**Background**

A gait laboratory studies how help at the hips changes walking and stair climbing. It needs a powered hip exoskeleton that the wearer carries complete, with its battery and computer, and that helps both hips flex and extend. It is used indoors and dry, on stairs and on a treadmill with handrails. The laboratory will build about ten a year.

**Goals**

- Each hip gives 9 N m rated and 18 N m peak, and reaches 1,470°/s unloaded. Within rated torque each thigh attachment holds up 2.7 kg of the leg.
- The hips move from 25° back to 90° forward under power. The legs stay free sideways, 25° inward and 45° outward.
- With the power off, each hip drags by 1 N m at most.
- The 22.2 V battery gives an hour of level walking at an average of 60 W, and up to 200 W on stairs. It comes out without tools for charging.
- The wearer can take the torque off by hand. No single short or stuck contact in that circuit may defeat the stop, and the computer keeps recording.

**Constraints**

- Worn mass: 4.5 kg at most.
- Wearers: hips 340 to 375 mm wide, thighs 440 to 520 mm round, waists 780 to 880 mm round.
- It passes between handrails 650 mm apart at every setting.
- The ends of travel don't rely on software. They survive a run at full speed with the motor still pushing and nobody strapped in.
- The battery is guarded against a 1 kN bump from a rail end 30 mm across.
- It carries the laboratory's computer: board 100 x 79 mm, holes at 86 x 58 mm, supply 9 to 20 V.
- Cost aim: 9,000 euros of parts a set, and 2,000 euros of tooling for the whole product.

**Design reasoning**

**What the hips ask for**

The push on the thigh sets most loads. With the cuff 308 mm below the hip axis, 18 N m is 58 N; at the shortest leg setting, 284 mm, it is 63 N. Holding up 2.7 kg at 308 mm takes 2.7 x 9.81 x 0.308 = 8.2 N m. The leg link's own 0.35 kg, about 200 mm down, adds 0.7 N m: 8.9 in all, just inside the rated 9. The push reverses in every stride, so the frame works in fatigue.

**A drive that the wearer can push back**

At 50:1 a small motor would do. But 0.02 N m of friction at its shaft becomes 1 N m at the hip, the whole allowance, and 1,470°/s asks for 12,250 rpm. With no gearing, the motor itself must give 18 N m. One planetary stage of 9:1 lies between: the same friction costs 0.2 N m, and the motor turns at 2,205 rpm.

Length matters too. A slim motor with a gearbox, some 100 mm long, makes it 656 mm wide over the leg hinges at the widest setting, which the handrails forbid. I take a flat frameless motor, 87 mm across, and put the gears inside its stator. The actuator is 98 mm across and 38.5 mm long.

- **Torque:** 22 A x 0.095 N m/A x 9 x 0.96 = 18 N m. The motor's rated 1.05 N m gives 9.1 N m.
- **Speed:** 22.2 V x 100 rpm/V / 9 = 247 rpm, or 1,480°/s.
- **Gears:** sun 12, three planets of 42, ring 96, module 0.5. Each mesh carries 18 / (3 x 0.0135 x 2) = 222 N on a 6 mm face. Sun and planets are case-hardened 16MnCr5, the ring is 42CrMo4.
- **Bearings:** the carrier runs in two thin ball bearings 14.4 mm apart. The cuff pushes about 100 mm inboard of them, so 63 N loads the rear one with about 0.47 kN and the front one with 0.41 kN. The front one's static rating is about 2.2 kN.

Housings are turned and milled 6061; carrier and rotor hub are 7075.

**Ends of travel without software**

Leg and rotor bring about 10 J at full speed (½ x 0.03 kg m² x 25.8²). A hard stop that yields 2° must take the rotor's 3 J through the gears at a mean of 86 N m, nearly five times peak torque. So a dog on the link side runs into a curved polyurethane buffer, 18 x 5 mm in section, with arms 64 mm long. With the motor still pushing I expect it to give about 32°, with 65 N m at the dog and 32 N m in the gears. Tray, buffer and disc lie enclosed between actuator and link, and move the link out by 8 mm. The dog meets the buffer at 30° back and 100° forward.

**Letting the leg swing sideways**

A flexing leaf has no play. But a 1 mm aluminium leaf, 36 mm wide and 60 mm long, bent by 45°, is strained by 0.65 %, close to yield, and pushes back with 2.8 N m. A pin hinge under the actuator leaves the leg free from 35° inward to 140° outward.

The cuff's 58 N acts 255 mm below the pin and 125 mm inboard, which makes 16.5 N m. The bushes' middles are 10 mm apart, so each carries 1.65 kN, or 34 MPa on 6 x 8 mm, against 250 MPa rated. The pin is 42CrMo4; link and bar are milled 7075. A row of holes in the bar gives the leg four lengths, 8 mm apart.

From there a strut sweeps forward to the front of the thigh. It is a printed nylon core under 1.5 mm of carbon laminate, so it needs no mould.

**A pelvis frame that fits several wearers**

One bow from hip to hip would need a set of sizes. Two shells bolted to a back plate with rows of holes give 326 to 386 mm between the pads. The actuator mounts shift 12 mm up or down.

The tooling allowance rules out moulds, so shells, thigh cuffs and electronics box are sintered from PA12 powder. This also allows closed cells: each pelvis arm is a twin box with 3 mm walls, 13 mm deep at its ends and 33 mm at the bend, with holes that let the powder out.

The back plate is 5 mm 7075, cut from sheet. At peak torque and the widest setting I estimate ±90 to 96 MPa, against a fatigue limit near 160 for smooth metal. At 4 mm, stress rises by (5/4)², to 140 to 150 MPa: hardly any margin, for 39 g less.

**Straps that hold on every girth**

Corset and thigh straps close with hook-and-loop tape at 8 N/cm². On thighs of 400 to 580 mm at least 90 mm of the 50 mm tape engages: 45 cm² x 8 = 360 N, against 63 N. The corset closes on 700 to 980 mm. The hip belt is sewn round a bar in each actuator mount.

**Power, stop and wiring**

The bought six-cell pack holds 22.2 V x 3.3 Ah = 73 Wh. Both hips at peak draw about 18 A and the electronics 1.1 A, just under the 20 A fuse. The pack lies strapped in a bay below the computer, behind a 1.5 mm 7075 door with two thumb screws.

The hand switch has two normally closed contacts, each with its own lead and relay. One drops the motor supply, the other the gate drivers' supply. The computer hangs on neither. Only a reset button on the box brings the drives back.

Each hip gets two power leads and a CAN lead; two thin sensor leads go on to the cuff, with slack at the hip and a bow over the hinge. The lid's grommets and the cable eyes are open at one side, so finished looms are laid in. The encoder repeats every 360 / 9 = 40° of the hip; inertial sensors on thigh and pelvis tell which turn it is.

**Order of assembly**

1. Build and close each actuator, then add its mount, stop tray and buffer.
2. Bolt spine post and shells to the back plate, and the actuators to the shells.
3. Put each stop disc on the output's pins, with its dog between the buffer's ends, and screw the finished leg on.
4. Clamp the corset to the post, thread the belts, hang on the backpack, and lay in the looms.

For service, six screws free a leg, once its sensor leads are unplugged and their ties cut. The box lid opens after the battery door, which laps over its edge.

**Check against the brief**

- Torque and speed: to be tested. The sums (18 and 9.1 N m; 1,480°/s at the nominal 22.2 V, less on a nearly empty pack) pass by under 1 %, on an assumed efficiency and without the heat of the closed housing. A shortfall calls for a stronger motor.
- Holding up 2.7 kg: to be tested. It takes 8.9 of the 9 N m, and friction may use up the rest. The link must then get lighter.
- Travel: met forward and back, 100° and 30° against 90° and 25°. Sideways the hinge gives 35° inward and 140° outward, but the wearer's joint lies inboard of its pin: how far the cuff must slide along the thigh has to be worked out.
- Drag: to be tested; I expect 0.5 N m.
- Running time: to be tested. 73 / 60 = 1.2 h from a new pack, but just under an hour if only 80 % of it is used, which calls for a larger pack. At 200 W the pack lasts 22 minutes.
- Battery out without tools: met.
- Hand stop: missed. It has two channels, still to be tested, but both share one button, so a jammed button defeats both. A second button, its two contacts in series with the first two, must lie within reach of the other hand, and each start must try both buttons in turn. Its place, its socket and the way of its leads have to be worked out: each loom already carries seven leads out of the box.
- Mass: missed. I estimate 5.18 kg; the enclosed stops and the battery door are 0.25 kg of it. I see no cheap way to lose 0.68 kg: would the laboratory accept this mass, and what the changes named in this list add to it?
- Wearers: met, with 326 to 386 mm at the hips and the girths above.
- Handrails: met, about 590 mm at the widest setting, over the loops of the sensor leads.
- End stops: missed for the hip, to be tested for the machine. In the worst run the front bearing sees about 2.1 kN, almost its static rating. A full pack, at 25.2 V, brings 13 J and may exceed it, so buffer or bearing must grow. The buffer is also soft: peak torque alone presses it in by 10 to 14°, so it guards the machine better than the hip. A switch at each end of travel must open the stop circuit as the dog meets the buffer; how far the leg then runs on has to be tested. Room for the switches and a way out for their leads have to be found first, as dog and buffer reach out to the wall of the shut tray.
- Battery guard: missed. I expect the door to yield at about 1.2 kN, but at 1 kN it bends by over 1 mm, onto the strap 0.6 mm below. The box's 2 mm nylon walls, beside and under the pack, would break. The strap needs more room, the walls a guard.
- Computer: fits its four posts and gets 12 V, also during a hand stop.
- Cost: not costed; parts and tooling must be priced before release. Printing without moulds, sheet cutting and bought motor parts serve it.

One trade-off remains. The frame is springy: at the widest setting the cuff may give up to 34 mm at peak torque. Before release the back plate's fatigue at its screw holes must be worked out. The plate should still be inspected for cracks beside the lower post screws after long trials at peak torque, as a break on the stairs could throw the wearer.

The model below has neither the second button nor the end switches, the larger buffer or bearing, or the better battery guard. Nobody should wear it before all are in, and hand stop, end stops and battery guard have passed their tests; the mass waits for the laboratory's answer.

design.py (build123d, millimetres) builds the pieces and their assembly, and ends with product, the parts list, where each made piece names the folder of its shop programs. Its other words: bodies: what moves as one, the first standing still; joins: how the copies of a body hold; joints: a tree, each at 0 in the pose drawn; stops: copies that meet at the end of a range; couples: gears, screws, belts and cables; cables: drawn only; order: each copy with the way it comes from, and how far; show: about six seconds of the product at work; stands: false if it is held, hung or bolted down; mounted: what a wall, door or bench holds; yearly: how many are made in a year; spec: the ratings, loads, sizes and flows of such a product; drives: what moves each axis; tools: tool points with their payload. Part 1 of 4:

FILE: design.py
"""Powered hip exoskeleton: two flat 9:1 actuators on a pelvis frame, hinged thigh struts, a lumbar corset and a backpack."""

from functools import cache
from math import asin, atan2, cos, degrees, hypot, pi, radians, sin, tan

from build123d import *


# ---- The wearer faces -x. Side -1 is his left, side 1 his right.
SIDES = {"left": -1, "right": 1}
HIP_Z = 340  # hip axis above the lowest strap
LEAN = 6  # pelvis and corset lean back
OUT_Y = 226  # middle of the body to each output face
FLEXION = {-1: 1, 1: 92}
HIP_RANGE = (-30, 100)  # extension, flexion
RATED, PEAK, SPEED, MOTOR_RATED = 9, 18, 1470, 1.05  # N m and degrees a second at each hip; N m at its motor
SWING = (-35, 140)  # of the free abduction hinge, inward and outward: further than a hip goes, so the wearer never loads its stops

# ---- Actuator, 98 x 38.5. Depths run from the output face toward the wearer
PLUG_ANGLE = 145  # the plugs look forward and up
CASE_D, CASE_BORE, CASE_L = 98, 94, 38.5
BOSS_D, BOSS_Z, FACE_Z, FRONT_FLOOR, SEAM_Z = 60, 1.2, 3.5, 6.5, 24
CASE_PCD, CASE_HOLES, CASE_FIRST = 85, 8, 22.5  # M3, front and back
TUBE_D, TUBE_SHOULDER = 58.96, 61  # the stator is bonded on the tube
FRONT_BEARING, FRONT_BEARING_Z = (40, 50, 6), 1.5  # 6708: bore, outside, width
BACK_BEARING, BACK_BEARING_Z = (45, 55, 6), 15.9  # 6709
SUN_BEARING, SUN_BEARING_Z = (4, 9, 4), 3.8  # 684
ROTOR_BEARING, ROTOR_BEARING_Z = (12, 18, 4), 25.8  # 6701
BEARING_FIT, PRESS = 0.01, 0.02  # one ring of each ball bearing is tight (k5, K7), as are the needle cups (N6); bushes and pins
SLIP = 0.02  # the other ring, the ring gear and the sun's shank slide in, with retaining compound
RIB_BORE = 48  # between the output bearing and the ring gear
MODULE, SUN_TEETH, PLANET_TEETH, RING_TEETH, SHIFT, BACKLASH = 0.5, 12, 42, 96, 0.3, 0.03
RATIO = 1 + RING_TEETH / SUN_TEETH
PLANETS, ORBIT = 3, MODULE * (SUN_TEETH + PLANET_TEETH) / 2
RING_SEAT, RING_BORE, RING_Z, RING_W = 54, 46.9, 8.7, 6.8
RING_COLLAR, COLLAR_Z, SEAT_END = (52.4, 54.8), 15, 14.7  # a collar on the ring gear is the 6709's shoulder
KEYS, KEY_D, KEY_END, KEY_PLAY = 3, 2, 11.7, 0.1  # pins in the housing; the ring gear is turned until its notches drop over them
PLANET_Z, PLANET_W, PLANET_FACE, PLANET_HUB = 8.4, 8, 6, 11
NEEDLE_D, PIN_D, PIN_L, PIN_OUT = 8, 4, 32, 11  # HK0408; the planet pins also locate the stop disc and the link
CARRIER_FLANGE, CARRIER_T, CARRIER_BORE = 42.4, 8.2, 7.4
POST_D, POST_R, POST_END = 7.4, 16, 16.6
CAP_FLANGE, CAP_BORE, CAP_END = 47, 20, 22.6
OUT_PCD, OUT_SCREWS, OUT_FIRST = 28, 6, 30  # M4
SUN_SHANK, SUN_FROM, SUN_TO, SUN_END = 5, 9, 15.8, 26
CROSS_PIN_Z, CROSS_PIN_D = 18, 2
STATOR_BORE, STATOR_D, STATOR_Z, STACK, SLOTS, END_TURN = 59, 81, 9.5, 8, 36, 2.5
YOKE_D, TOOTH_W, SHOE_T, COIL_W = 64, 2.4, 1, 5.2
ROTOR_D, IRON_BORE, ROTOR_Z, ROTOR_END, POLES, AIR_GAP, MAGNET_W = 87, 84.2, 9, 21.2, 42, 0.3, 5
HUB_NOSE, HUB_SHOULDER, HUB_RIM_BORE, HUB_RIM_Z, HUB_WELL, HUB_WEB, HUB_BACK, HUB_CONE = 11, 13.6, 80.6, 19.3, 61, 23.1, 24.7, 62
END_FLOAT = 0.15  # the rotor's shoulders never pinch its bearings
SPOKES, SPOKE_W, WINDOW_RADII, WINDOW_R = 6, 6, (12, 38), 3
MAGNET_D, MAGNET_T, MAGNET_FACE = 6, 2.5, 30  # diametric, for the encoder
SPIGOT_Z, SPIGOT_BORE, SPIGOT_PLAY = 17.5, 88.8, 0.08
SEAM_SCREWS, SEAM_SCREW_Z, SEAM_FIRST = 6, 20.3, 30  # radial M2
REAR_RING, REAR_CONE, REAR_FLOOR, FLANGE_Z = 79, 71, 26.6, 28
BACK_D, BACK_Z, BAY_D, BAY_Z = 74, 32, 68, 28.6  # the driver's bay
SENSE_BOSS, SENSE_BORE, SENSE_Z = 22, 16, 30.6  # round the encoder magnet
COVER_PCD, COVER_SCREWS, COVER_FIRST, COVER_BOSS, COVER_T, COVER_GAP = 58, 4, 45, 7, 1.3, 0.1  # M2.5
NOTCH_W, NOTCH_X, CORNER_R = 28, 15, 2.5  # for the plugs
LEAD_W, LEAD_SLOT, LEAD_FLOOR, LEAD_WALL, LEAD_ROOF = 10, (24, 35), 5, 47.8, 27  # the phase leads lie in a groove round the rotor
PHASE_LEAD, PHASE_PITCH, PHASE_BEND, GUARD_W, GUARD_T = 1.6, 2, 4.8, 8.6, 0.8  # under a guard
DRIVER_D, DRIVER_T, PHASE_PADS, PHASE_HOLE = 66, 1.2, 3.2, 1.7
PHASE_HOLES = [(-sum(LEAD_SLOT) / 2, k * PHASE_PADS) for k in (1, 0, -1)]
POWER_PITCH, BATTERY_PITCH, DRIVER_PINS = 5, 7.2, 13.2  # pins of XT30 and XT60; behind the mouth of the lying XT30
DRIVER_POWER, DRIVER_CAN = (31, -6), (29.5, 7)  # mouths of its sockets

# ---- End stops, shut in between actuator and link. Heights run outward from the actuator's face
STOP_RISE, DISC_HUB, DISC_BORE = 8, 36, 20  # the disc's hub stands between the output and the link
DISC_Z, DISC_T, DISC_BOSS_T, DISC_GAP = 8.7, 1.3, 0.5, 0.4  # it shuts the tray, with this gap all round
DOG_W, DOG_Z, DOG_RECESS = 12, 3, 44  # the dog reaches down beside the output's flange
TRAY_FLOOR, TRAY_TOP, TRAY_PLAY, TRAY_RELIEF, TRAY_LUG = 2.5, 9.7, 0.1, 92, 10
ABUTMENT_R, ABUTMENT_TOP = 32, 8.2  # as wide as the dog
BUFFER_R, BUFFER_T = 29, 5

# ---- Thigh link. y runs up the link from the hip axis, z outward from its inner face, x along the hinge.
HEAD_D, LINK_T, LINK_EYE = 41, 10, 10
HINGE, FORK_W, FORK_GAP, KNUCKLE_R, NOTCH_CLEAR, NOTCH_R, BLEND_R = 53, 36, 18.1, 7.5, 9, 1.6, 6.2
WINDOW, WINDOW_AT = (18, 14), 27
BUSH_D, BUSH_L, BUSH_FLANGE, BUSH_T, BUSH_LEAD_IN = 8, 8, 12, 1, 0.5  # pressed into the bar from both sides
STOP_PIN, STOP_REACH, EAR_R = (5, 32), 15, 4.5  # a dowel across two ears behind the fork ends the inward swing
SHIM = (6, 12, 0, 0.5)  # DIN 988, between the circlip and the fork's eye
HINGE_D, HINGE_PLAY, HINGE_SEAT, HINGE_HEAD, HEAD_FILLET, CLIP_GROOVE, CLIP_T = 6, 0.03, 7, (10, 1.5), 0.8, 5.7, 0.7  # the pin is tight under its head, and the bushes turn on it
BAR_W, BAR_T, BAR_END, BAR_BLEND = 16, 8, 146, 4.2
BAR_FIRST, BAR_PITCH, BAR_HOLES, BAR_SCREWS = 82, 8, 8, (106, 138)  # the row sets the strut's length
SOCKET_D, SOCKET_TOP, SOCKET_L, SOCKET_BORE, SOCKET_DEEP, SOCKET_FLAT, SOCKET_R, SOCKET_PLAY = 30, 99, 49, 20, 47, 11.5, 4, 0.1
SOCKET_Z, STRUT_SPIGOT = (LINK_T - BAR_T) / 2 - SOCKET_FLAT, 19.7
# The strut: forward, down, outward, width, thickness, and the turn of its flat side toward the front
STRUT_ROWS = [(0, 148, SOCKET_Z, STRUT_SPIGOT, STRUT_SPIGOT, 0), (5, 161, -11, 26, 19, 2), (16, 176, -13, 30, 18, 6), (32, 191, -18, 30, 17, 12), (50, 206, -26, 28, 16, 22),
              (68, 220, -37, 26, 15, 33), (86, 233, -53, 25, 14, 46), (101, 244, -73, 24, 13, 60), (111, 254, -95, 23, 12, 76), (113, 264, -115, 21, 9, 90)]
STRUT_TIES, LAMINATE, LAMINATE_FROM = (2, 5), 1.5, 39  # carbon tape on a printed core, from the socket to the top of the tang
CUFF_X, CUFF_Y, CUFF_Z = 23, 308, -120  # the middle of the thigh shell's curve
SHELL_R, SHELL_T, SHELL_W, SHELL_SPAN, SHELL_CORNER = 78, 4, 130, (-42, 50), 24
TANG_X, TANG_T, TANG_W, TANG_SPAN, TANG_SCREWS = 86, 8, 38, (-42, 56), (-34, 31)
THIGH_PAD = (5, 70, 48)  # thickness, height, half angle
STRAP_W, STRAP_T, RING_AT, RING_GAP, RING_WIRE = 50, 2, (-12, -81.05), 13, 4
TAPE_T, TAIL_END, TAIL_R, HOOK_SPAN, LOOP_SPAN = 1, 103, 10, (108, 250), (275, 250)  # each half of a hook-and-loop tape; degrees round the thigh from its front
SENSOR, SENSOR_T, SENSOR_PITCH, SENSOR_CAP, SENSOR_WALL, SENSOR_MOUTH = (30, 18), 1.2, 22, (35, 23, 9), 1.8, 9
TIE_W, TIE_T, TIE_AT, BAR_TIE_AT, SENSOR_LEAD = 2.5, 0.8, (24, 30), 74, 1.8

# ---- Pelvis, about the middle of the hip axis: x back, z up the spine.
ARM_Z, ARM_H, ARM_T, ARM_FROM, ARM_R, ARM_END, ARM_EDGE = 13, 78, 13, 51, 76, 29, 4
ARM_Y = OUT_Y - BACK_Z  # its outer face, under the mount
BACK_X, ARM_INNER_R = 157, 112  # the arm deepens through its curve
ARM_WALL, ARM_RIB, ARM_BOSS, POWDER_HOLE = 3, 3, 13, 11  # a twin box section, stiff against the hip's torque
DISH_T, DISH_VENTS, DISH_VENT_D, DISH_VENT_PCD, DISH_RIB = 3, 6, 17, 48, (26, 3)  # it carries the hip pad, rests on the driver's cover and leaves the plugs free
EYE_AT, EYE_Z, EYE_D, EYE_W, EYE_WALL, EYE_MOUTH = 50, -14, 12, 8, 3.5, 3.5  # cable eye on the arm's curve; the wires are laid in through its mouth
BELT_SLOT_AT, BELT_SLOT, BELT_PLAY, BELT_POST, EAR_BACK = (-44, 62), 4, 1, 7, (10, 48)  # the belt is sewn round a bar in an ear of the mount
MOUNT_D, MOUNT_T, MOUNT_PLAY, MOUNT_END, MOUNT_H = 100, 4, 0.1, 83, 74
MOUNT_COLUMNS, MOUNT_PITCH, MOUNT_ROWS = (59, 74), 12, 6  # the rows set the actuator's height
MOUNT_BOLTS = [(x, ARM_Z + z * MOUNT_PITCH) for x in MOUNT_COLUMNS for z in (-1.5, 1.5)]
PLATE_W, PLATE_T, PLATE_FIRST, PLATE_PITCH, PLATE_COLUMNS = 208, 5, 34, 10, 7  # the rows of holes set the width, 326 to 386 between the pads
PLATE_WINDOW, PLATE_WINDOW_Y = (30, 26, 8), 79  # a window lightens each end, where the shell backs the plate
PLATE_BOLTS = [(y, ARM_Z + z) for y in (44, 74) for z in (-24, 24)]
POST_W, POST_T, POST_TOP, POST_WALL, POST_FLOOR = 36, ARM_T, 74, 5, 6
TONGUE_ROOT, TONGUE_T, TONGUE_TOP = 7.5, 5, 214  # it tapers up to the corset's middle
POST_BOLTS = [(y, ARM_Z + z) for y in (-10, 10) for z in (-29, 29)]
PANEL_BOLTS = [(y, z) for y in (-10, 10) for z in (132, 204)]
LUMBAR, LUMBAR_Z, LUMBAR_T, LUMBAR_WINDOW, LUMBAR_PAD = (76, 116), 168, 1.5, (44, 40), (92, 132, 6)  # a padded plate clamps corset and panel to the post
HIP_PAD_D, HIP_PAD_AT, PAD_T, SACRUM_PAD = 76, (4, -9), 8, (130, 72)
CORSET_Z, CORSET_H, CORSET_T, CORSET_R, CORSET_FRONT, CORSET_Y, CORSET_OPENING = 85, 216, 3, 105, -84, 50, 2
PANEL_T, PANEL_FROM, PANEL_ENDS, PANEL_MIDDLE, PANEL_R, PANEL_FLAT = 2, 19, (124, 275), (103, 301), 10, (24, 11)  # its ends run out straight: from this angle, so far
CORSET_CENTRES = (CORSET_FRONT + CORSET_R, BACK_X - PANEL_T - CORSET_R)
EYELET_AT, RIVETS, SLITS, SLIT_W = (27, 204), [(33, 130), (43, 124), (42, 190), (27, 187)], [(27, 158, 44), (27, 248, 32)], 3  # degrees back from the side, height, length
BAND_H, BAND_T, FLAP_T, FLAP_TO, FLAP_TAPE, LOOP_AT, LOOP, LOOP_T = 33, 1.5, 2, 16, (156, 256), (29, 223), (38, 40), 3
LAP_FROM = 41  # degrees from the front: behind the right pull loop, loop tape goes on along the side, so that the corset closes on girths of 700 to 980
BELT_W, BELT_T, BELT_Z, BUCKLE_X, BELLY = 38, 1.5, 88, -90.25, (66, 150)
BELT_SEAM, BELT_TAIL_SHORT = 57, 20  # the box-stitched overlap; each spare tail lies back along the belt, to this far from the mount

# ---- Backpack and hand switch, from the middle of the hip axis, upright.
PACK_X, PACK_T, PACK_W, PACK_SPAN, PACK_PAD = 196, 2, 210, (306, 552), (10, 190, (320, 462))
SHELL_BACK = [(0, 330), (22, 344), (18, 384), (5, 403), None, (29, 528), (22, 548), (0, 548)]  # the pack shell from the side; the box lies along the gap
PACK_SHELL_W, PACK_WALL, PACK_SEAT = 150, 2, 96
PACK_BOLTS = [(y, z) for y in (-38, 38) for z in (360, 515)]
SHOULDER_W, SHOULDER_T, SHOULDER_Y, SHOULDER_ENDS, SHOULDER_TAIL, SLIDER_AT = BELT_W, BELT_T, 75, (480, 425), 150, (179, 570)
SHOULDER_ROUNDS = [(84, 482, 104), (98, 561, 55)]
SIDE_T, SIDE_Y, SIDE_R = 1.5, 172, 72
BACK_STRAP_W, BACK_STRAP_T, BACK_STRAP_R, BACK_STRAP_SPAN, BACK_STRAP_RIVETS = 50, 2, 20, (250, 328), [(-14, 266), (14, 266)]  # from the pack down to the lumbar panel
BOX_AT, BOX_LEAN, BOX, BOX_WALL, BOX_R, LID_T = (203, 403), 21, (190, 156, 52), 2, 6, 2
BOX_POST, BOX_INSET, BOX_BOSS, LID_RIBS, LID_PLAY = 9, 6, 6, (-12, 78), 0.3
BOX_BOLTS = [(x, y) for x in (-44, 44) for y in (28, 80)]
BATTERY, BATTERY_AT, BATTERY_BAY, BATTERY_PAD = (140, 45, 42), (12, 26), 50, 3  # strapped into a bay below the lid: it comes out for charging without tools
DOOR_T, DOOR_LAP, DOOR_NOTCH = 1.5, 4, 6  # the bay's door lies on the rim and on the lid's edge, and passes the lid's screws
THUMB_HEAD, THUMB_COLLAR, THUMB_L = (12, 2.5), (6, 5), 6  # DIN 464 M3
SKID_H, SKIDS, BRIDGE, BATTERY_STRAP, INLET_AT = 4, (-66, -40, -15, 15, 45, 66), (24, 2), (25, 1.2), (-72, 40, 43)
COMPUTER, COMPUTER_AT, COMPUTER_HOLES = (100, 79, 1.6), (32, 108), (86, 58)
COOLER_AT, COOLER_LIFT, COOLER_SCREWS, HEADER_X = (3, -8), 5, [(-32, 19), (32, 19)], -47
INTERFACE, INTERFACE_AT, INTERFACE_HOLES = (68, 90, 1.6), (-55, 98), (60, 82)
BATTERY_SOCKET = (-14, -38)
POWER_SOCKETS = {"left": (-26, -16), "right": (-12, -16)}
# Each duty has a socket of its own kind, so that no lead fits where it would do harm
SIGNAL_SOCKETS = {"left sensor": ("Signal", -26, -3), "right sensor": ("Signal", -14, -3), "pelvis sensor": ("Signal", -2, -3), "hand switch": ("Stop", 10, -3), "box switches": ("Panel", 24, -3),
                  "left CAN": ("Bus", -25, 20), "right CAN": ("Bus", -12, 20), "computer": ("Data", 3, 20), "computer supply": ("Outlet", 26, 21)}
GROMMETS, GROMMET, GROMMET_SLOT = [(-76, 66), (-54, 66)], (16, 12, 20), 13  # hole, bore, flange; slit, in slots that are open to the lid's edge, so that finished looms are laid in
LOOM_TIE, GRIP_TIE, TIE_GAP = (8, 4.8, 1.3), (3.8, TIE_W, TIE_T), 1.5  # strain reliefs: bundle, width, thickness; a tug draws a loom this far through its eye
WRAP_AT, WRAP_SIZE = (258, -66, 374), (16.5, 19, -6, 6)  # it gathers the two looms
TAPE_AT, TAPE_SIZE = (22, 14.5), (9, 10.5, -13, 13)  # on each loom above the wrap: up the box, out from the lid
SLEEVE_AT, SLEEVE_SIZE, HIP_TIE_AT, HIP_TIE = (196, 112, -50), (9.5, 13, -12, 12), (-6, 207, 61), (6.6, TIE_W, TIE_T)  # on each loom behind the hip; over the actuator
VENTS, VENT_PITCH, VENT = 9, 7, (3, 46)
ROCKER_AT, ROCKER_CUT, RESET_AT, RESET_D, RESET_BOSS = (-74, 36), (19.4, 13), (-42, 39), 12, (17, 9)  # in the top wall
GRIP_D, GRIP_L, GRIP_WALL, GRIP_HEAD, GRIP_AT, GRIP_WAY = 26, 96, 2.5, 12, (-336, -150, 600), (-48, 50, 66)
BUTTON_D, BUTTON_THREAD, BUTTON_TRAVEL = 16, 0.7, 2.5  # the M16 x 1 body of the switch forms its thread in the nylon, as does the M12 x 1 of the reset button

# ---- Units as sold
ROLLER_D, ROLLERS, CUP_WALL = 1.5, 8, 0.5  # needle bearing HK0408
SPRING_PIN_L, SPRING_PIN_WALL, SPRING_PIN_CHAMFER, SPRING_PIN_SLOT = 10, 0.4, 0.45, 0.24  # ISO 8752
BUCKLE_W, BUCKLE_H, BUCKLE_SOCKET, BUCKLE_BASE = 43.5, 8.5, 33, 4  # lengths of the socket and of the plug outside it, without their ladder locks
BUCKLE_POCKET, BUCKLE_WALL, BUCKLE_RING = 30.6, 1.5, 7.5  # for the prongs; over them; the socket's closed mouth
LOCK_BAR, LOCK_SLOT, LOCK_LIP, LOCK_LIP_AT, LOCK_END, LOCK_ANCHOR = 6, 2.5, 3, (6.3, 0.1), 12, 11.5  # ladder lock, from the middle of its bar: the lip pinches the tail against the loaded run
ROCKER_L, ROCKER_W, ROCKER_RIM, ROCKER_BODY, ROCKER_DEPTH, ROCKER_PANEL, ROCKER_TILT = 21, 15, 2, (19.2, 13), 12.5, (0.8, 2.5), 10
ROCKER_TABS, ROCKER_TAB_W, ROCKER_TAB_L = [(0, 0), (7, 0)], 4.8, 7.5

CLEAR = {2: 2.4, 2.5: 2.9, 3: 3.4, 4: 4.5, 5: 5.5}  # clearance holes
LOW = (Align.CENTER, Align.CENTER, Align.MIN)
HIGH = (Align.CENTER, Align.CENTER, Align.MAX)
UP, DOWN = (0, 0, 1), (0, 0, -1)


# ---------------------------------------------------------------- shapes that many pieces share
def polar(radius, angle):
    return radius * cos(radians(angle)), radius * sin(radians(angle))


def circle_of(diameter, count, first=0):
    return [polar(diameter / 2, first + 360 * k / count) for k in range(count)]


def grid_of(size, middle=(0, 0)):
    return [(middle[0] + i * size[0] / 2, middle[1] + j * size[1] / 2) for i in (-1, 1) for j in (-1, 1)]


def section(*corners):
    """Corners (diameter, z) of a turned piece as points (radius, z); a third number chamfers the corner."""
    plain, points = [Vector(d / 2, z) for d, z, *_ in corners], []
    for k, corner in enumerate(corners):
        near = (plain[k - 1], plain[(k + 1) % len(plain)]) if len(corner) > 2 else ()
        points += [plain[k] + (p - plain[k]).normalized() * corner[2] for p in near] or [plain[k]]
    return [(p.X, p.Y) for p in points]


def turned(points):
    with BuildPart() as body:
        with BuildSketch(Plane.XZ):
            Polygon(*points, align=None)
        revolve(axis=Axis.Z)
    return body.part


def drilled(diameter, depth):
    """The room of a blind hole from z = 0 down, with the drill's point."""
    return turned(section((0, 0), (diameter, 0), (diameter, -depth), (0, -depth - diameter * 0.18)))


def sunk(thread, length):
    """The room of an ISO 10642 screw, its head's top at z = 0."""
    head = 2.24 * thread
    return turned(section((0, 2), (head, 2), (head, 0), (CLEAR[thread], (CLEAR[thread] - head) / 2), (CLEAR[thread], -length), (0, -length)))


def bore_with_lead_ins(diameter, length, lead_in):
    """The room of a through hole about z = 0."""
    half = [(diameter, length / 2 - lead_in), (diameter + 2 * lead_in + 2, length / 2 + 1), (0, length / 2 + 1)]
    return turned(section(*[(d, -z) for d, z in half[::-1]], *half))


def facing(point, way, across=None):
    return Plane(origin=point, z_dir=way, x_dir=across).location


def radial(radius, angle, z):
    return facing((*polar(radius, angle), z), (*polar(1, angle), 0), (0, 0, 1))


def involute(teeth, shift, root, tip, thinner):
    """One flank of the tooth on +x, from root to tip, as (radius, degrees)."""
    pressure, pitch = radians(20), MODULE * teeth / 2
    base, half = pitch * cos(pressure), (MODULE * (pi / 2 + 2 * shift * tan(pressure)) - thinner) / (2 * pitch)
    roll = lambda r: (max(r / base, 1) ** 2 - 1) ** 0.5
    radii = [max(root, base) + (tip - max(root, base)) * (k / 4) ** 1.5 for k in range(5)]
    return [(r, degrees(half + tan(pressure) - pressure - roll(r) + atan2(roll(r), 1))) for r in ([root] if root < base else []) + radii]


def gear(teeth, flank):
    edges, step = [], 360 / teeth
    for k in range(teeth):
        up, down = [polar(r, k * step - a) for r, a in flank], [polar(r, k * step + a) for r, a in flank]
        for side in (up, down):
            edges += [Edge.make_line(*side[:2])] * (len(side) > 5) + [Edge.make_spline([Vector(p) for p in side[-5:]])]
        edges.append(Edge.make_three_point_arc(up[-1], polar(flank[-1][0], k * step), down[-1]))
        edges.append(Edge.make_three_point_arc(down[0], polar(flank[0][0], (k + 0.5) * step), polar(flank[0][0], (k + 1) * step - flank[0][1])))
    return Face(Wire(edges))


def tip_d(teeth, shift):
    return MODULE * (teeth + 2 + 2 * shift)


def spur(teeth, shift):
    return gear(teeth, involute(teeth, shift, MODULE * (teeth / 2 - 1.25 + shift), tip_d(teeth, shift) / 2, BACKLASH))


def course(stations):
    """The flats of a strap's middle line: from a point, round each (x, y, radius), to a point. A positive radius turns left."""
    rounds, flats = [(Vector(x, y), r[0] if r else 0) for x, y, *r in stations], []
    for (a, ra), (b, rb) in zip(rounds, rounds[1:]):
        way = (b - a).normalized().rotate(Axis.Z, degrees(asin((ra - rb) / (b - a).length)))
        flats.append((a + Vector(way.Y, -way.X) * ra, b + Vector(way.Y, -way.X) * rb))
    return flats


def strap_line(stations, aside=0):
    edges = []
    for a, b in course(stations):
        way = (b - a).normalized()
        shift = Vector(way.Y, -way.X) * aside
        if edges:
            edges.append(Edge.make_tangent_arc(edges[-1] @ 1, edges[-1] % 1, a + shift))
        edges.append(Edge.make_line(a + shift, b + shift))
    return Wire(edges)


def strap_section(stations, thickness):
    left, right = strap_line(stations, -thickness / 2), strap_line(stations, thickness / 2)
    face = Face(Wire([*left.edges(), *right.edges(), Edge.make_line(left @ 0, right @ 0), Edge.make_line(left @ 1, right @ 1)]))
    return face if face.normal_at().Z > 0 else -face


def strap(stations, thickness, low, high):
    return Solid.extrude(Pos(0, 0, low) * strap_section(stations, thickness), (0, 0, high - low))


def strap_edges(stations, rows, reach):
    """What a shaped strap lies within: rows of (share of its length, lower edge, upper edge)."""
    line, edge, frames = strap_line(stations), Edge.make_spline([Vector(1000 * s, a, b) for s, a, b in rows]), []
    for k in range(31):
        share, low, high = edge @ (k / 30)
        share = min(max(share / 1000, 0), 1)
        way = line % share
        middle, side = line @ share + way * ((k == 30) - (k == 0)), Vector(way.Y, -way.X) * reach
        frames.append(Wire.make_polygon([middle + side * i + Vector(0, 0, z) for i, z in ((-1, low), (1, low), (1, high), (-1, high))]))
    return Solid.make_loft(frames)


def leaving(x, y, radius, angle, run):
    """The end of a short flat that leaves a round at that angle."""
    return tuple(c + p + q for c, p, q in zip((x, y), polar(abs(radius), angle), polar(run, angle + 90)))


def beside(flat, along, left):
    """A point at a distance along a flat, and to its left."""
    way = (flat[1] - flat[0]).normalized()
    return tuple(flat[0] + way * along + Vector(-way.Y, way.X) * left)[:2]


LOCK_FOLD, LIP_FOLD, LAYER = (LOCK_BAR + BELT_T) / 2 + 0.05, (LOCK_LIP + BELT_T) / 2 + 0.05, BELT_T + 0.1


def through_lock(last, bar, turn):
    """The rounds of a webbing that comes from its last round, wraps a ladder lock's bar and leaves under the lip."""
    arrival = course([last, (*bar, turn * LOCK_FOLD)])[0]
    return [(*bar, turn * LOCK_FOLD), (*beside(arrival[::-1], LOCK_LIP_AT[0], -turn * (LOCK_FOLD + LOCK_LIP_AT[1])), -turn * LIP_FOLD)]


def short_edges(part, length):
    return part.edges().filter_by(GeomType.LINE).filter_by(lambda e: abs(e.length - length) < 0.05)


# ---------------------------------------------------------------- actuator
TUBE_END = BACK_BEARING_Z + BACK_BEARING[2]
FRONT_SEAT = FRONT_BEARING_Z + FRONT_BEARING[2]
FRONT_OUTSIDE = [(BOSS_D, BOSS_Z, 0.8), (BOSS_D, FACE_Z), (CASE_D, FACE_Z, 0.8), (CASE_D, SEAM_Z)]
FRONT_WELL = [(CASE_BORE, SEAM_Z, 0.3), (CASE_BORE, FRONT_FLOOR), (TUBE_SHOULDER, FRONT_FLOOR), (TUBE_SHOULDER, STATOR_Z), (TUBE_D, STATOR_Z), (TUBE_D, TUBE_END, 0.3)]
FRONT_BORES = [(BACK_BEARING[1] + SLIP, TUBE_END, 0.3), (BACK_BEARING[1] + SLIP, SEAT_END), (RING_SEAT, SEAT_END, 0.3), (RING_SEAT, RING_Z), (RIB_BORE, RING_Z),
               (RIB_BORE, FRONT_SEAT), (FRONT_BEARING[1] + SLIP, FRONT_SEAT), (FRONT_BEARING[1] + SLIP, BOSS_Z, 0.3)]
SEAM_ANGLES = [SEAM_FIRST + 360 * k / SEAM_SCREWS for k in range(SEAM_SCREWS)]
SEAM_SEAT = CASE_D / 2 - 0.1


def lead_way(inner, outer):
    """A groove for the phase leads, between two radii on -x."""
    with BuildSketch() as groove:
        with Locations((-(inner + outer) / 2, 0)):
            RectangleRounded(outer - inner, LEAD_W, CORNER_R)
    return groove.sketch


LEAD_GROOVE, LEAD_CHANNEL = (TUBE_SHOULDER / 2 + 0.5, LEAD_WALL), (LEAD_SLOT[0], LEAD_WALL)


def make_front_housing():
    with BuildPart() as housing:
        add(turned(section(*FRONT_OUTSIDE, *FRONT_WELL, *FRONT_BORES)))
        extrude(Pos(0, 0, LEAD_FLOOR) * lead_way(*LEAD_GROOVE), amount=SEAM_Z, mode=Mode.SUBTRACT)
        with Locations(*circle_of(CASE_PCD, CASE_HOLES, CASE_FIRST)):
            Cylinder(1.5, FRONT_FLOOR, align=LOW, mode=Mode.SUBTRACT)
        with Locations(*circle_of(RING_SEAT, KEYS)):
            Cylinder(KEY_D / 2, KEY_END, align=LOW, mode=Mode.SUBTRACT)
        with Locations(*[radial(SEAM_SEAT, a, SEAM_SCREW_Z) for a in SEAM_ANGLES]):
            add(sunk(2, 4), mode=Mode.SUBTRACT)
    return housing.part


ROTOR_SEAT = ROTOR_BEARING_Z + ROTOR_BEARING[2]
REAR_OUTSIDE = [(CASE_BORE - SPIGOT_PLAY, SPIGOT_Z, 0.4), (CASE_BORE - SPIGOT_PLAY, SEAM_Z), (CASE_D, SEAM_Z, 0.3), (CASE_D, FLANGE_Z, 0.5), (BACK_D, FLANGE_Z), (BACK_D, BACK_Z, 0.3)]
REAR_INSIDE = [(SENSE_BORE, BACK_Z), (SENSE_BORE, ROTOR_SEAT), (ROTOR_BEARING[1] + SLIP, ROTOR_SEAT), (ROTOR_BEARING[1] + SLIP, REAR_FLOOR, 0.3), (REAR_CONE, REAR_FLOOR),
               (REAR_RING, SEAM_Z), (SPIGOT_BORE, SEAM_Z), (SPIGOT_BORE, SPIGOT_Z, 0.3)]
COVER_HOLES = circle_of(COVER_PCD, COVER_SCREWS, COVER_FIRST)


def driver_bay():
    with BuildSketch() as bay:
        Circle(BAY_D / 2)
        with PolarLocations((COVER_PCD + BACK_D) / 4, COVER_SCREWS, COVER_FIRST):
            SlotCenterToCenter((BACK_D - COVER_PCD) / 2, COVER_BOSS, mode=Mode.SUBTRACT)
        fillet(bay.vertices().filter_by(lambda v: abs(hypot(v.X, v.Y) - BAY_D / 2) < 0.01 and abs(v.Y) > 1), CORNER_R)
    return bay.sketch


def make_rear_housing():
    with BuildPart() as housing:
        add(turned(section(*REAR_OUTSIDE, *REAR_INSIDE)))
        with BuildSketch(Plane.XY.offset(BAY_Z)):
            add(driver_bay())
            Circle(SENSE_BOSS / 2, mode=Mode.SUBTRACT)
        extrude(amount=BACK_Z, mode=Mode.SUBTRACT)
        with Locations((0, 0, SENSE_Z)):
            Cylinder(SENSE_BOSS / 2 + 1, BACK_Z, align=LOW, mode=Mode.SUBTRACT)
        extrude(Pos(0, 0, SEAM_Z) * lead_way(*LEAD_CHANNEL), amount=LEAD_ROOF - SEAM_Z, mode=Mode.SUBTRACT)
        with Locations((-CASE_BORE / 2, 0, SEAM_Z)):
            Box(LEAD_W, LEAD_W, SEAM_Z, align=HIGH, mode=Mode.SUBTRACT)
        extrude(lead_way(*LEAD_SLOT), amount=BACK_Z, mode=Mode.SUBTRACT)
        with Locations(*[(x, y, SEAM_Z) for x, y in circle_of(CASE_PCD, CASE_HOLES, CASE_FIRST)]):
            Cylinder(1.5, BACK_Z, align=LOW, mode=Mode.SUBTRACT)
        with Locations(*COVER_HOLES):
            Cylinder(1.25, BACK_Z, align=LOW, mode=Mode.SUBTRACT)
        with Locations(*[radial(CASE_BORE / 2, a, SEAM_SCREW_Z) for a in SEAM_ANGLES]):
            Cylinder(1, 8, mode=Mode.SUBTRACT)
    return housing.part


LEAD_R, LEAD_LOW, LEAD_HIGH = (face + side * (PHASE_LEAD / 2 + 0.05) for face, side in ((LEAD_WALL, -1), (LEAD_FLOOR, 1), (LEAD_ROOF, -1)))


def make_lead_guard():
    """A channel that keeps the phase leads in their groove, 1 mm clear of the rotor."""
    start, top, inside = STATOR_D / 2 + 0.5, LEAD_HIGH - PHASE_BEND, PHASE_BEND - PHASE_LEAD / 2 - 0.05
    with BuildPart() as guard:
        with Locations((-start, 0, LEAD_FLOOR)):
            Box(LEAD_R - start, GUARD_W, top - LEAD_FLOOR, align=(Align.MAX, Align.CENTER, Align.MIN))
        with Locations((-start, 0, LEAD_FLOOR)):
            Box(LEAD_R - start, 2 * PHASE_PITCH + PHASE_LEAD + 0.6, top, align=(Align.MAX, Align.CENTER, Align.MIN), mode=Mode.SUBTRACT)
        for radius, mode in ((inside, Mode.ADD), (inside - GUARD_T, Mode.SUBTRACT)):
            with BuildSketch(Plane.XZ):
                with Locations((PHASE_BEND - LEAD_R - radius, LEAD_LOW + PHASE_BEND - radius)):
                    RectangleRounded(SEAM_Z, SEAM_Z, radius, align=(Align.MIN, Align.MIN))
                with Locations((-start, top)):
                    Rectangle(SEAM_Z, SEAM_Z, align=(Align.MAX, Align.MAX), mode=Mode.INTERSECT)
            extrude(amount=GUARD_W / 2, both=True, mode=mode)
    return guard.part


DRIVER_TOP = BACK_Z + DRIVER_T


def cover_outline():
    with BuildSketch() as outline:
        Circle(BACK_D / 2)
        with Locations((NOTCH_X + BACK_D / 2, 0)):
            RectangleRounded(BACK_D, NOTCH_W, CORNER_R, mode=Mode.SUBTRACT)
    return outline.sketch


def make_driver_cover():
    with BuildPart() as cover:
        with BuildSketch(Plane.XY.offset(BACK_Z + COVER_GAP)):
            add(cover_outline())
        extrude(amount=CASE_L - BACK_Z - COVER_GAP)
        with BuildSketch():
            add(driver_bay())
        extrude(amount=CASE_L - COVER_T, mode=Mode.SUBTRACT)
        Cylinder(BAY_D / 2 - 0.5, DRIVER_TOP, align=LOW, mode=Mode.SUBTRACT)  # its bosses press on the board
        with Locations(*[(x, y, CASE_L) for x, y in COVER_HOLES]):
            add(sunk(2.5, 8), mode=Mode.SUBTRACT)
    return cover.part


PINS, POSTS = circle_of(2 * ORBIT, PLANETS), circle_of(2 * POST_R, PLANETS, 180 / PLANETS)
OUT_HOLES = circle_of(OUT_PCD, OUT_SCREWS, OUT_FIRST)
POST_THREAD = 10.5
CARRIER_OUTSIDE = [(CARRIER_FLANGE, 0, 0.3), (CARRIER_FLANGE, FRONT_BEARING_Z), (FRONT_BEARING[0] + BEARING_FIT, FRONT_BEARING_Z), (FRONT_BEARING[0] + BEARING_FIT, CARRIER_T, 0.3)]
CARRIER_INSIDE = [(SUN_BEARING[1] - BEARING_FIT, CARRIER_T, 0.3), (SUN_BEARING[1] - BEARING_FIT, SUN_BEARING_Z), (CARRIER_BORE, SUN_BEARING_Z), (CARRIER_BORE, 0)]


def make_carrier():
    with BuildPart() as carrier:
        add(turned(section(*CARRIER_OUTSIDE, *CARRIER_INSIDE)))
        with Locations(*[(x, y, CARRIER_T - 1) for x, y in POSTS]):
            Cylinder(POST_D / 2, POST_END - CARRIER_T + 1, align=LOW)
        with Locations(*PINS):
            Cylinder((PIN_D - PRESS) / 2, CARRIER_T, align=LOW, mode=Mode.SUBTRACT)
        with Locations(*OUT_HOLES):
            Cylinder(2, CARRIER_T, align=LOW, mode=Mode.SUBTRACT)
        with Locations(*[(x, y, POST_END) for x, y in POSTS]):
            add(drilled(3, POST_THREAD - 3), mode=Mode.SUBTRACT)
            add(drilled(2.5, POST_THREAD), mode=Mode.SUBTRACT)
    return carrier.part


CAP_OUTSIDE = [(BACK_BEARING[0] + BEARING_FIT, POST_END, 0.3), (BACK_BEARING[0] + BEARING_FIT, TUBE_END), (CAP_FLANGE, TUBE_END), (CAP_FLANGE, CAP_END)]


def make_carrier_cap():
    with BuildPart() as cap:
        add(turned(section(*CAP_OUTSIDE, (CAP_BORE, CAP_END), (CAP_BORE, POST_END, 0.3))))
        with Locations(*PINS):
            Cylinder(PIN_D / 2, CAP_END, align=LOW, mode=Mode.SUBTRACT)
        with Locations(*[(x, y, CAP_END) for x, y in POSTS]):
            add(sunk(3, 8), mode=Mode.SUBTRACT)
    return cap.part


RING_SPACE = involute(RING_TEETH, -SHIFT, RING_BORE / 2, MODULE * (RING_TEETH / 2 + 1.25 - SHIFT), -BACKLASH)


RING_OUTSIDE = [(RING_SEAT - SLIP, RING_Z, 0.4), (RING_SEAT - SLIP, COLLAR_Z), (RING_COLLAR[1], COLLAR_Z), (RING_COLLAR[1], BACK_BEARING_Z)]


def make_ring_gear():
    with BuildPart() as ring:
        add(turned(section((0, RING_Z), *RING_OUTSIDE, (RING_COLLAR[0], BACK_BEARING_Z), (RING_COLLAR[0], RING_Z + RING_W), (0, RING_Z + RING_W))))
        extrude(Rot(0, 0, 180 / RING_TEETH) * gear(RING_TEETH, RING_SPACE), amount=SEAM_Z, dir=(0, 0, 1), mode=Mode.SUBTRACT)
        with Locations(*circle_of(RING_SEAT, KEYS)):
            Cylinder((KEY_D + KEY_PLAY) / 2, KEY_END, align=LOW, mode=Mode.SUBTRACT)
    return ring.part


PLANET_STEP = (PLANET_W - PLANET_FACE) / 2
PLANET_BORE = [(NEEDLE_D - BEARING_FIT, PLANET_W, 0.3), (NEEDLE_D - BEARING_FIT, 0, 0.3)]


def make_planet():
    with BuildPart() as planet:
        extrude(Pos(0, 0, PLANET_STEP) * spur(PLANET_TEETH, -SHIFT), amount=PLANET_FACE, dir=(0, 0, 1))
        Cylinder(PLANET_HUB / 2 - 0.5, PLANET_W, align=LOW, mode=Mode.SUBTRACT)
        add(turned(section((PLANET_HUB, 0), (PLANET_HUB, PLANET_W), *PLANET_BORE)))
    return planet.part


SUN_JOURNAL, SUN_SHOULDER = SUN_BEARING[0] - SLIP, SUN_BEARING_Z + SUN_BEARING[2]


def make_sun_shaft():  # it slides into the hub up to its teeth, and is turned until the cross pin finds its hole
    with BuildPart() as sun:
        add(turned(section((0, SUN_BEARING_Z), (SUN_JOURNAL, SUN_BEARING_Z, 0.3), (SUN_JOURNAL, SUN_SHOULDER), (SUN_SHANK - SLIP, SUN_SHOULDER), (SUN_SHANK - SLIP, SUN_END, 0.4), (0, SUN_END))))
        extrude(Pos(0, 0, SUN_FROM) * spur(SUN_TEETH, SHIFT), amount=SUN_TO - SUN_FROM, dir=(0, 0, 1))
        with Locations(radial(0, 0, CROSS_PIN_Z)):
            Cylinder(CROSS_PIN_D / 2, HUB_NOSE, mode=Mode.SUBTRACT)
    return sun.part


HUB_SEAT = IRON_BORE - 0.04
HUB_OUTSIDE = [(HUB_SEAT, HUB_RIM_Z, 0.3), (HUB_SEAT, ROTOR_END), (ROTOR_D, ROTOR_END), (ROTOR_D, ROTOR_END + 0.6), (HUB_CONE, HUB_BACK), (HUB_SHOULDER, HUB_BACK),
               (HUB_SHOULDER, ROTOR_BEARING_Z - END_FLOAT), (ROTOR_BEARING[0] + BEARING_FIT, ROTOR_BEARING_Z - END_FLOAT), (ROTOR_BEARING[0] + BEARING_FIT, MAGNET_FACE, 0.3)]
HUB_BORE = [(MAGNET_D + 0.05, MAGNET_FACE), (MAGNET_D + 0.05, MAGNET_FACE - MAGNET_T), (SUN_SHANK, MAGNET_FACE - MAGNET_T), (SUN_SHANK, SUN_TO)]
HUB_INSIDE = [(HUB_NOSE, SUN_TO), (HUB_NOSE, HUB_WEB), (HUB_WELL, HUB_WEB), (HUB_WELL, ROTOR_END), (HUB_RIM_BORE, ROTOR_END), (HUB_RIM_BORE, HUB_RIM_Z)]


def hub_windows():
    with BuildSketch() as windows:
        Circle(WINDOW_RADII[1])
        Circle(WINDOW_RADII[0], mode=Mode.SUBTRACT)
        with PolarLocations(ROTOR_D / 4, SPOKES):
            Rectangle(ROTOR_D / 2, SPOKE_W, mode=Mode.SUBTRACT)
        fillet(windows.vertices(), WINDOW_R)
    return windows.sketch


def make_rotor_hub():
    with BuildPart() as hub:
        add(turned(section(*HUB_OUTSIDE, *HUB_BORE, *HUB_INSIDE)))
        extrude(hub_windows(), amount=MAGNET_FACE, mode=Mode.SUBTRACT)
        with Locations(radial(0, 0, CROSS_PIN_Z)):
            Cylinder(CROSS_PIN_D / 2, HUB_NOSE + 1, mode=Mode.SUBTRACT)
    return hub.part


def make_stator_stack():
    with BuildPart() as stack:
        with BuildSketch(Plane.XY.offset(STATOR_Z)):
            Circle(STATOR_D / 2)
            Circle(STATOR_D / 2 - SHOE_T, mode=Mode.SUBTRACT)
            with PolarLocations(STATOR_D / 2, SLOTS, 180 / SLOTS):
                Rectangle(3 * SHOE_T, 1.5, mode=Mode.SUBTRACT)  # slot mouths
            with PolarLocations((YOKE_D + STATOR_D - SHOE_T) / 4 - 0.5, SLOTS):
                Rectangle((STATOR_D - SHOE_T - YOKE_D) / 2 + 1, TOOTH_W)
            Circle(YOKE_D / 2)
            Circle(STATOR_BORE / 2, mode=Mode.SUBTRACT)
        extrude(amount=STACK)
    return stack.part


def make_stator_winding():
    with BuildPart() as coil:
        with BuildSketch(Plane.YZ.offset(YOKE_D / 2 + 0.3)):
            with Locations((0, STATOR_Z + STACK / 2)):
                RectangleRounded(COIL_W, STACK + 2 * END_TURN, 2)
                Rectangle(TOOTH_W + 0.1, STACK + 0.1, mode=Mode.SUBTRACT)
        extrude(amount=(STATOR_D - YOKE_D) / 2 - SHOE_T - 0.7)
    with BuildPart() as winding:
        with PolarLocations(0, SLOTS):
            add(coil.part)
        add(turned(section((YOKE_D - 2, STATOR_Z - 2), (YOKE_D + 3, STATOR_Z - 2), (YOKE_D + 3, STATOR_Z - 0.8), (YOKE_D - 2, STATOR_Z - 0.8))))  # links between the coils
    return winding.part

def make_magnet_ring():
    with BuildPart() as ring:
        add(turned(section((IRON_BORE, ROTOR_Z), (ROTOR_D, ROTOR_Z), (ROTOR_D, ROTOR_END), (IRON_BORE, ROTOR_END))))
        with Locations((0, 0, STATOR_Z + STACK / 2)):
            with PolarLocations(STATOR_D / 2 + AIR_GAP + 0.8, POLES):
                Box(1.6, MAGNET_W, STACK + 1)
    return ring.part


def bearing_ring(size, outer, balls=0):
    """One ring of a ball bearing on z = 0; the balls are drawn with the inner ring."""
    bore, outside, width = size
    pitch, ball = (bore + outside) / 2, (outside - bore) * 0.27
    low, high = (pitch + 0.6 * ball, outside) if outer else (bore, pitch - 0.6 * ball)
    with BuildPart() as ring:
        add(turned(section((low, 0, 0.15), (high, 0, 0.15), (high, width, 0.15), (low, width, 0.15))))
        with Locations((0, 0, width / 2)):
            if balls and outer:
                Torus(pitch / 2, ball / 2 + 0.03, mode=Mode.SUBTRACT)
            elif balls:
                with PolarLocations(pitch / 2, balls, 5):
                    Sphere(ball / 2)
    return ring.part


def make_sun_bearing_outer():
    return turned(section((5.7, 0), (SUN_BEARING[1], 0, 0.3), (SUN_BEARING[1], SUN_BEARING[2], 0.3), (5.7, SUN_BEARING[2])))


def make_sun_bearing_inner():
    return turned(section((SUN_BEARING[0], 0), (5.6, 0), (5.6, SUN_BEARING[2]), (SUN_BEARING[0], SUN_BEARING[2])))


def board(outline, thickness, *holes):
    """holes: pairs of a diameter and its places."""
    with BuildPart() as bare:
        extrude(outline, amount=thickness)
        for diameter, places in holes:
            with Locations(*places):
                Hole(diameter / 2)
    return bare.part


def pins_of(at, pitch):
    return [(at[0] - pitch / 2, at[1]), (at[0] + pitch / 2, at[1])]


def make_driver_board():
    power = [(DRIVER_POWER[0] - DRIVER_PINS, y) for y, _ in pins_of(DRIVER_POWER[::-1], POWER_PITCH)]
    return board(Circle(DRIVER_D / 2), DRIVER_T, (2.7, COVER_HOLES), (1.9, power), (PHASE_HOLE, PHASE_HOLES))


# ---------------------------------------------------------------- thigh link
LINK_TAPER = degrees(asin((HEAD_D - FORK_W) / 2 / (HINGE - NOTCH_CLEAR)))
LINK_HOLES = circle_of(OUT_PCD, OUT_SCREWS, 90)
LINK_PINS = circle_of(2 * ORBIT, PLANETS, 90 + OUT_FIRST)
LINK_SINK, LINK_SINK_D, LINK_PIN_DEEP = 4.2, 7.5, 4.5
EAR = tuple(Vector(-STOP_REACH, -(BAR_T + STOP_PIN[0]) / 2).rotate(Axis.Z, -SWING[0]))[:2]  # from the hinge: up the link, outward
FORK_END, PIN_LEAD_IN = HINGE - EAR[0] + EAR_R, HEAD_FILLET + 0.1
FOLDED = Pos(0, -HINGE, LINK_T / 2) * Rot(-SWING[1], 0, 0)  # the bar, swung right out, lies on a bevel at the end of the fork's gap


def link_outline():
    touch = polar(HEAD_D / 2, -LINK_TAPER)
    waist = (FORK_W / 2, touch[1] - (touch[0] - FORK_W / 2) / tan(radians(LINK_TAPER)))
    with BuildSketch() as outline:
        with BuildLine():
            ThreePointArc(touch, (0, HEAD_D / 2), (-touch[0], touch[1]))
            Polyline(touch, waist, (FORK_W / 2, -FORK_END), (-FORK_W / 2, -FORK_END), (-waist[0], waist[1]), (-touch[0], touch[1]))
        make_face()
        with Locations((0, NOTCH_CLEAR - HINGE)):
            RectangleRounded(FORK_GAP, HINGE, NOTCH_R, align=(Align.CENTER, Align.MAX), mode=Mode.SUBTRACT)
        with Locations((0, -WINDOW_AT)):
            RectangleRounded(*WINDOW, CORNER_R, mode=Mode.SUBTRACT)
    return outline.sketch


def link_side():
    """The link from the side, about its hinge: x up the link, y outward."""
    with BuildSketch() as side:
        Rectangle(HINGE + HEAD_D, LINK_T, align=(Align.MIN, Align.CENTER))
        Circle(KNUCKLE_R)
        with Locations(EAR):
            Circle(EAR_R)
        lower, upper = course([(0, 0, KNUCKLE_R), (*EAR, EAR_R), (0, 0, KNUCKLE_R)])
        Polygon(*lower, upper[0], beside(upper[::-1], -LINK_T / 2, 0), align=None)
        fillet(side.vertices().filter_by(lambda v: 0 < v.X < KNUCKLE_R and abs(abs(v.Y) - LINK_T / 2) < 0.001), BLEND_R)
    return side.sketch


def make_output_link():
    with BuildPart() as link:
        extrude(link_outline(), amount=2 * LINK_T, both=True)
        with BuildSketch(Plane.YZ):
            with Locations((-HINGE, LINK_T / 2)):
                add(link_side())
        extrude(amount=HEAD_D, both=True, mode=Mode.INTERSECT)
        Cylinder(LINK_EYE / 2, LINK_T, align=LOW, mode=Mode.SUBTRACT)
        with Locations(*[(x, y, LINK_T) for x, y in LINK_HOLES]):
            CounterBoreHole(CLEAR[4] / 2, LINK_SINK_D / 2, LINK_SINK)
        with Locations(*[facing((x, y, 0), (0, 0, -1)) for x, y in LINK_PINS]):
            add(drilled(PIN_D, LINK_PIN_DEEP), mode=Mode.SUBTRACT)
        with Locations(FOLDED):
            Box(FORK_GAP, 2 * STOP_REACH, BAR_T, align=(Align.CENTER, Align.MAX, Align.CENTER), mode=Mode.SUBTRACT)
        with Locations(facing((0, -HINGE, LINK_T / 2), (1, 0, 0))):
            add(bore_with_lead_ins(HINGE_D, FORK_W, PIN_LEAD_IN), mode=Mode.SUBTRACT)
        with Locations(facing((0, EAR[0] - HINGE, EAR[1] + LINK_T / 2), (1, 0, 0))):
            add(bore_with_lead_ins(STOP_PIN[0] - PRESS, FORK_W, 0.3), mode=Mode.SUBTRACT)
    return link.part


BAR_ROW = [BAR_FIRST + k * BAR_PITCH - HINGE for k in range(BAR_HOLES)]


def bar_side():
    """The bar from the side, about its hinge."""
    with BuildSketch() as side:
        Circle(KNUCKLE_R)
        Rectangle(BAR_END - HINGE, BAR_T, align=(Align.MAX, Align.CENTER))
        fillet(side.vertices().filter_by(lambda v: -KNUCKLE_R < v.X < -1 and abs(v.Y) > 1), BAR_BLEND)
    return side.sketch


def make_hinge_bar():
    with BuildPart() as bar:
        with BuildSketch(Plane.YZ):
            add(bar_side())
        extrude(amount=BAR_W / 2, both=True)
        with Locations(facing((0, 0, 0), (1, 0, 0))):
            add(bore_with_lead_ins(BUSH_D, BAR_W, BUSH_LEAD_IN), mode=Mode.SUBTRACT)
        with Locations(*[(0, -y) for y in BAR_ROW]):
            Hole(CLEAR[4] / 2)
    return bar.part


CLIP_Z = FORK_W + SHIM[3] + 0.1
HINGE_PIN = [(HINGE_HEAD[0], -HINGE_HEAD[1], 0.4), (HINGE_HEAD[0], 0), (HINGE_D + PRESS, 0), (HINGE_D + PRESS, HINGE_SEAT), (HINGE_D - HINGE_PLAY, HINGE_SEAT + 0.5),
             (HINGE_D - HINGE_PLAY, CLIP_Z), (CLIP_GROOVE, CLIP_Z), (CLIP_GROOVE, CLIP_Z + 0.8), (HINGE_D - HINGE_PLAY, CLIP_Z + 0.8), (HINGE_D - HINGE_PLAY, CLIP_Z + 2, 0.4)]


def make_hinge_pin():
    with BuildPart() as pin:
        add(turned(section((0, HINGE_PIN[0][1]), *HINGE_PIN, (0, HINGE_PIN[-1][1]))))
        fillet(pin.edges().filter_by(GeomType.CIRCLE).filter_by_position(Axis.Z, -0.1, 0.1).sort_by(SortBy.RADIUS)[0], HEAD_FILLET)
    return pin.part


def make_hinge_bush():
    return turned(section((HINGE_D, BUSH_T, 0.3), (BUSH_FLANGE, BUSH_T), (BUSH_FLANGE, 0), (BUSH_D, 0), (BUSH_D, BUSH_T - BUSH_L, 0.3), (HINGE_D, BUSH_T - BUSH_L)))


def make_circlip():
    with BuildPart() as clip:
        with BuildSketch():
            with Locations((0, 0.26)):
                Circle(CLIP_GROOVE / 2 + 1.04)
            with Locations((0, -3.6)):
                RectangleRounded(6.3, 3.6, 1)
            Circle(CLIP_GROOVE / 2, mode=Mode.SUBTRACT)
            Rectangle(1.5, HINGE_D, align=(Align.CENTER, Align.MAX), mode=Mode.SUBTRACT)
            with Locations((-1.95, -3.9), (1.95, -3.9)):
                Circle(0.6, mode=Mode.SUBTRACT)
        extrude(amount=CLIP_T)
    return clip.part


SOCKET_HOLES = [SOCKET_TOP + SOCKET_L - y for y in BAR_SCREWS]


def make_strut_socket():
    """Its mouth lies on z = 0, the groove for the bar faces +x."""
    with BuildPart() as socket:
        Cylinder(SOCKET_D / 2, SOCKET_L, align=LOW)
        fillet(socket.edges().filter_by(GeomType.CIRCLE), SOCKET_R)
        add(turned(section((0, 0), (SOCKET_BORE + 1, 0), (SOCKET_BORE, 0.5), (SOCKET_BORE, SOCKET_DEEP), (0, SOCKET_DEEP))), mode=Mode.SUBTRACT)
        with Locations((SOCKET_FLAT, 0, 0)):
            Box(SOCKET_D, BAR_W + SOCKET_PLAY, SOCKET_L, align=(Align.MIN, Align.CENTER, Align.MIN), mode=Mode.SUBTRACT)
        with Locations(*[radial(0, 0, z) for z in SOCKET_HOLES]):
            Cylinder(CLEAR[4] / 2, SOCKET_D, align=LOW, mode=Mode.SUBTRACT)
            Cylinder(2, SOCKET_D, align=HIGH, mode=Mode.SUBTRACT)
    return socket.part


def strut_planes():
    """Square to the right strut at each row: x across its width, y out of its flat side."""
    points = [Vector(x, -y, z) for x, y, z, *_ in STRUT_ROWS]
    planes = []
    for k, row in enumerate(STRUT_ROWS):
        way = (points[min(k + 1, len(points) - 1)] - points[k - 1]).normalized() if k else Vector(0, -1, 0)
        planes.append(Plane(points[k], x_dir=Vector(sin(radians(row[5])), 0, cos(radians(row[5]))).cross(way), z_dir=way))
    return planes


CUFF = Plane((CUFF_X, -CUFF_Y, CUFF_Z), x_dir=(1, 0, 0), z_dir=(0, 1, 0))  # x forward, z up the thigh
SENSOR_HOLES = [(-SENSOR_PITCH / 2, 0), (SENSOR_PITCH / 2, 0)]
TANG_SINK = 2


def strut_tang(grow):
    with BuildPart() as tang:
        with BuildSketch(Plane.YZ.offset(TANG_X - grow)):
            with Locations((0, sum(TANG_SPAN) / 2)):
                RectangleRounded(TANG_W + 2 * grow, TANG_SPAN[1] - TANG_SPAN[0] + 2 * grow, 12 + grow)
        extrude(amount=TANG_T + 2 * grow)
        fillet(tang.faces().sort_by(Axis.X)[-1].edges(), 1.2 + grow)
        if grow:
            split(bisect_by=Plane.XY.offset(LAMINATE_FROM))
    return tang.part


@cache
def strut_body(under):
    """The strut, that far under the face of its laminate. It runs out of the socket without a step."""
    planes = strut_planes()
    rings = [Edge.make_circle(STRUT_SPIGOT / 2 - under, planes[0])] + [Edge.make_ellipse(row[3] / 2 - under, row[4] / 2 - under, plane) for row, plane in zip(STRUT_ROWS[1:], planes[1:])]
    with BuildPart() as body:
        add(Solid.make_loft([Wire(ring) for ring in rings[::-1]]))  # from the cuff upward
        with Locations(CUFF.location):
            add(strut_tang(LAMINATE - under))
        with Locations(planes[0].location):
            Cylinder(STRUT_SPIGOT / 2 - under, SOCKET_DEEP - 0.5, align=HIGH)
    return body.part


SPIGOT_HOLES = [(0, -y, SOCKET_Z) for y in BAR_SCREWS]


@cache
def make_right_strut():  # the core that the laminate is laid on
    with BuildPart() as strut:
        add(strut_body(LAMINATE))
        with Locations(CUFF.location):
            with Locations(*[facing((TANG_X + TANG_T - TANG_SINK, 0, z), (1, 0, 0)) for z in TANG_SCREWS]):
                Cylinder(CLEAR[4] / 2, TANG_T, align=HIGH, mode=Mode.SUBTRACT)
                Cylinder(4.2, TANG_T, align=LOW, mode=Mode.SUBTRACT)
            with Locations(*[facing((TANG_X, y, 0), (1, 0, 0)) for y, _ in SENSOR_HOLES]):
                Cylinder(2, TANG_T, align=LOW, mode=Mode.SUBTRACT)
        with Locations(*SPIGOT_HOLES):
            Cylinder(CLEAR[4] / 2, SOCKET_D, mode=Mode.SUBTRACT)
    return strut.part


@cache
def make_right_laminate():  # six plies of tape, wound wet at 45 degrees each way and laid lengthwise, bagged and cured; the spigot is sanded to size
    with BuildPart() as laminate:
        add(strut_body(0))
        add(strut_body(LAMINATE), mode=Mode.SUBTRACT)
        with Locations(*SPIGOT_HOLES):
            Cylinder(CLEAR[4] / 2, SOCKET_D, mode=Mode.SUBTRACT)
    return laminate.part


def make_left_strut():
    return mirrored(make_right_strut(), Plane.YZ)


def make_left_laminate():
    return mirrored(make_right_laminate(), Plane.YZ)


def make_thigh_shell():
    with BuildPart() as shell:
        Cylinder(SHELL_R + SHELL_T, 3 * SHELL_SPAN[1])
        with BuildSketch(Plane.YZ):
            with Locations((0, sum(SHELL_SPAN) / 2)):
                RectangleRounded(SHELL_W, SHELL_SPAN[1] - SHELL_SPAN[0], SHELL_CORNER)
        extrude(amount=2 * SHELL_R, mode=Mode.INTERSECT)
        with BuildSketch(Plane.YZ.offset(TANG_X)):  # the strut stands on two pads and bridges the strap
            for low, high in ((SHELL_SPAN[0] + 1, -STRAP_W / 2 - 1), (STRAP_W / 2 + 1, TANG_SCREWS[1] + 7)):
                with Locations((0, (low + high) / 2)):
                    RectangleRounded(TANG_W - 8, high - low, 3)
        extrude(amount=-2 * SHELL_T)
        Cylinder(SHELL_R, 3 * SHELL_SPAN[1], mode=Mode.SUBTRACT)
        with Locations(*[facing((TANG_X, 0, z), (1, 0, 0)) for z in TANG_SCREWS]):
            Cylinder(2.5, 2 * TANG_T, align=HIGH, mode=Mode.SUBTRACT)
    return shell.part


PAD_R = SHELL_R - THIGH_PAD[0] / 2
THIGH_PAD_COURSE = [leaving(0, 0, PAD_R, -THIGH_PAD[2], -2), (0, 0, PAD_R), leaving(0, 0, PAD_R, THIGH_PAD[2], 2)]


def make_thigh_pad():
    with BuildPart() as pad:
        add(strap(THIGH_PAD_COURSE, THIGH_PAD[0], -THIGH_PAD[1] / 2, THIGH_PAD[1] / 2))
    return pad.part


FOLD = RING_WIRE / 2 + STRAP_T / 2 + 0.05
STRAP_Y = RING_AT[1] + FOLD
SEWN_Y, TAIL_OUT = STRAP_Y - STRAP_T - 0.1, STRAP_T + 2 * TAPE_T


def behind_thigh(out):
    """The two rounds of a layer that lies that far outside the strap's middle."""
    return (-19, 3, 77 + out), (-38, STRAP_Y + 56, 56 + out)
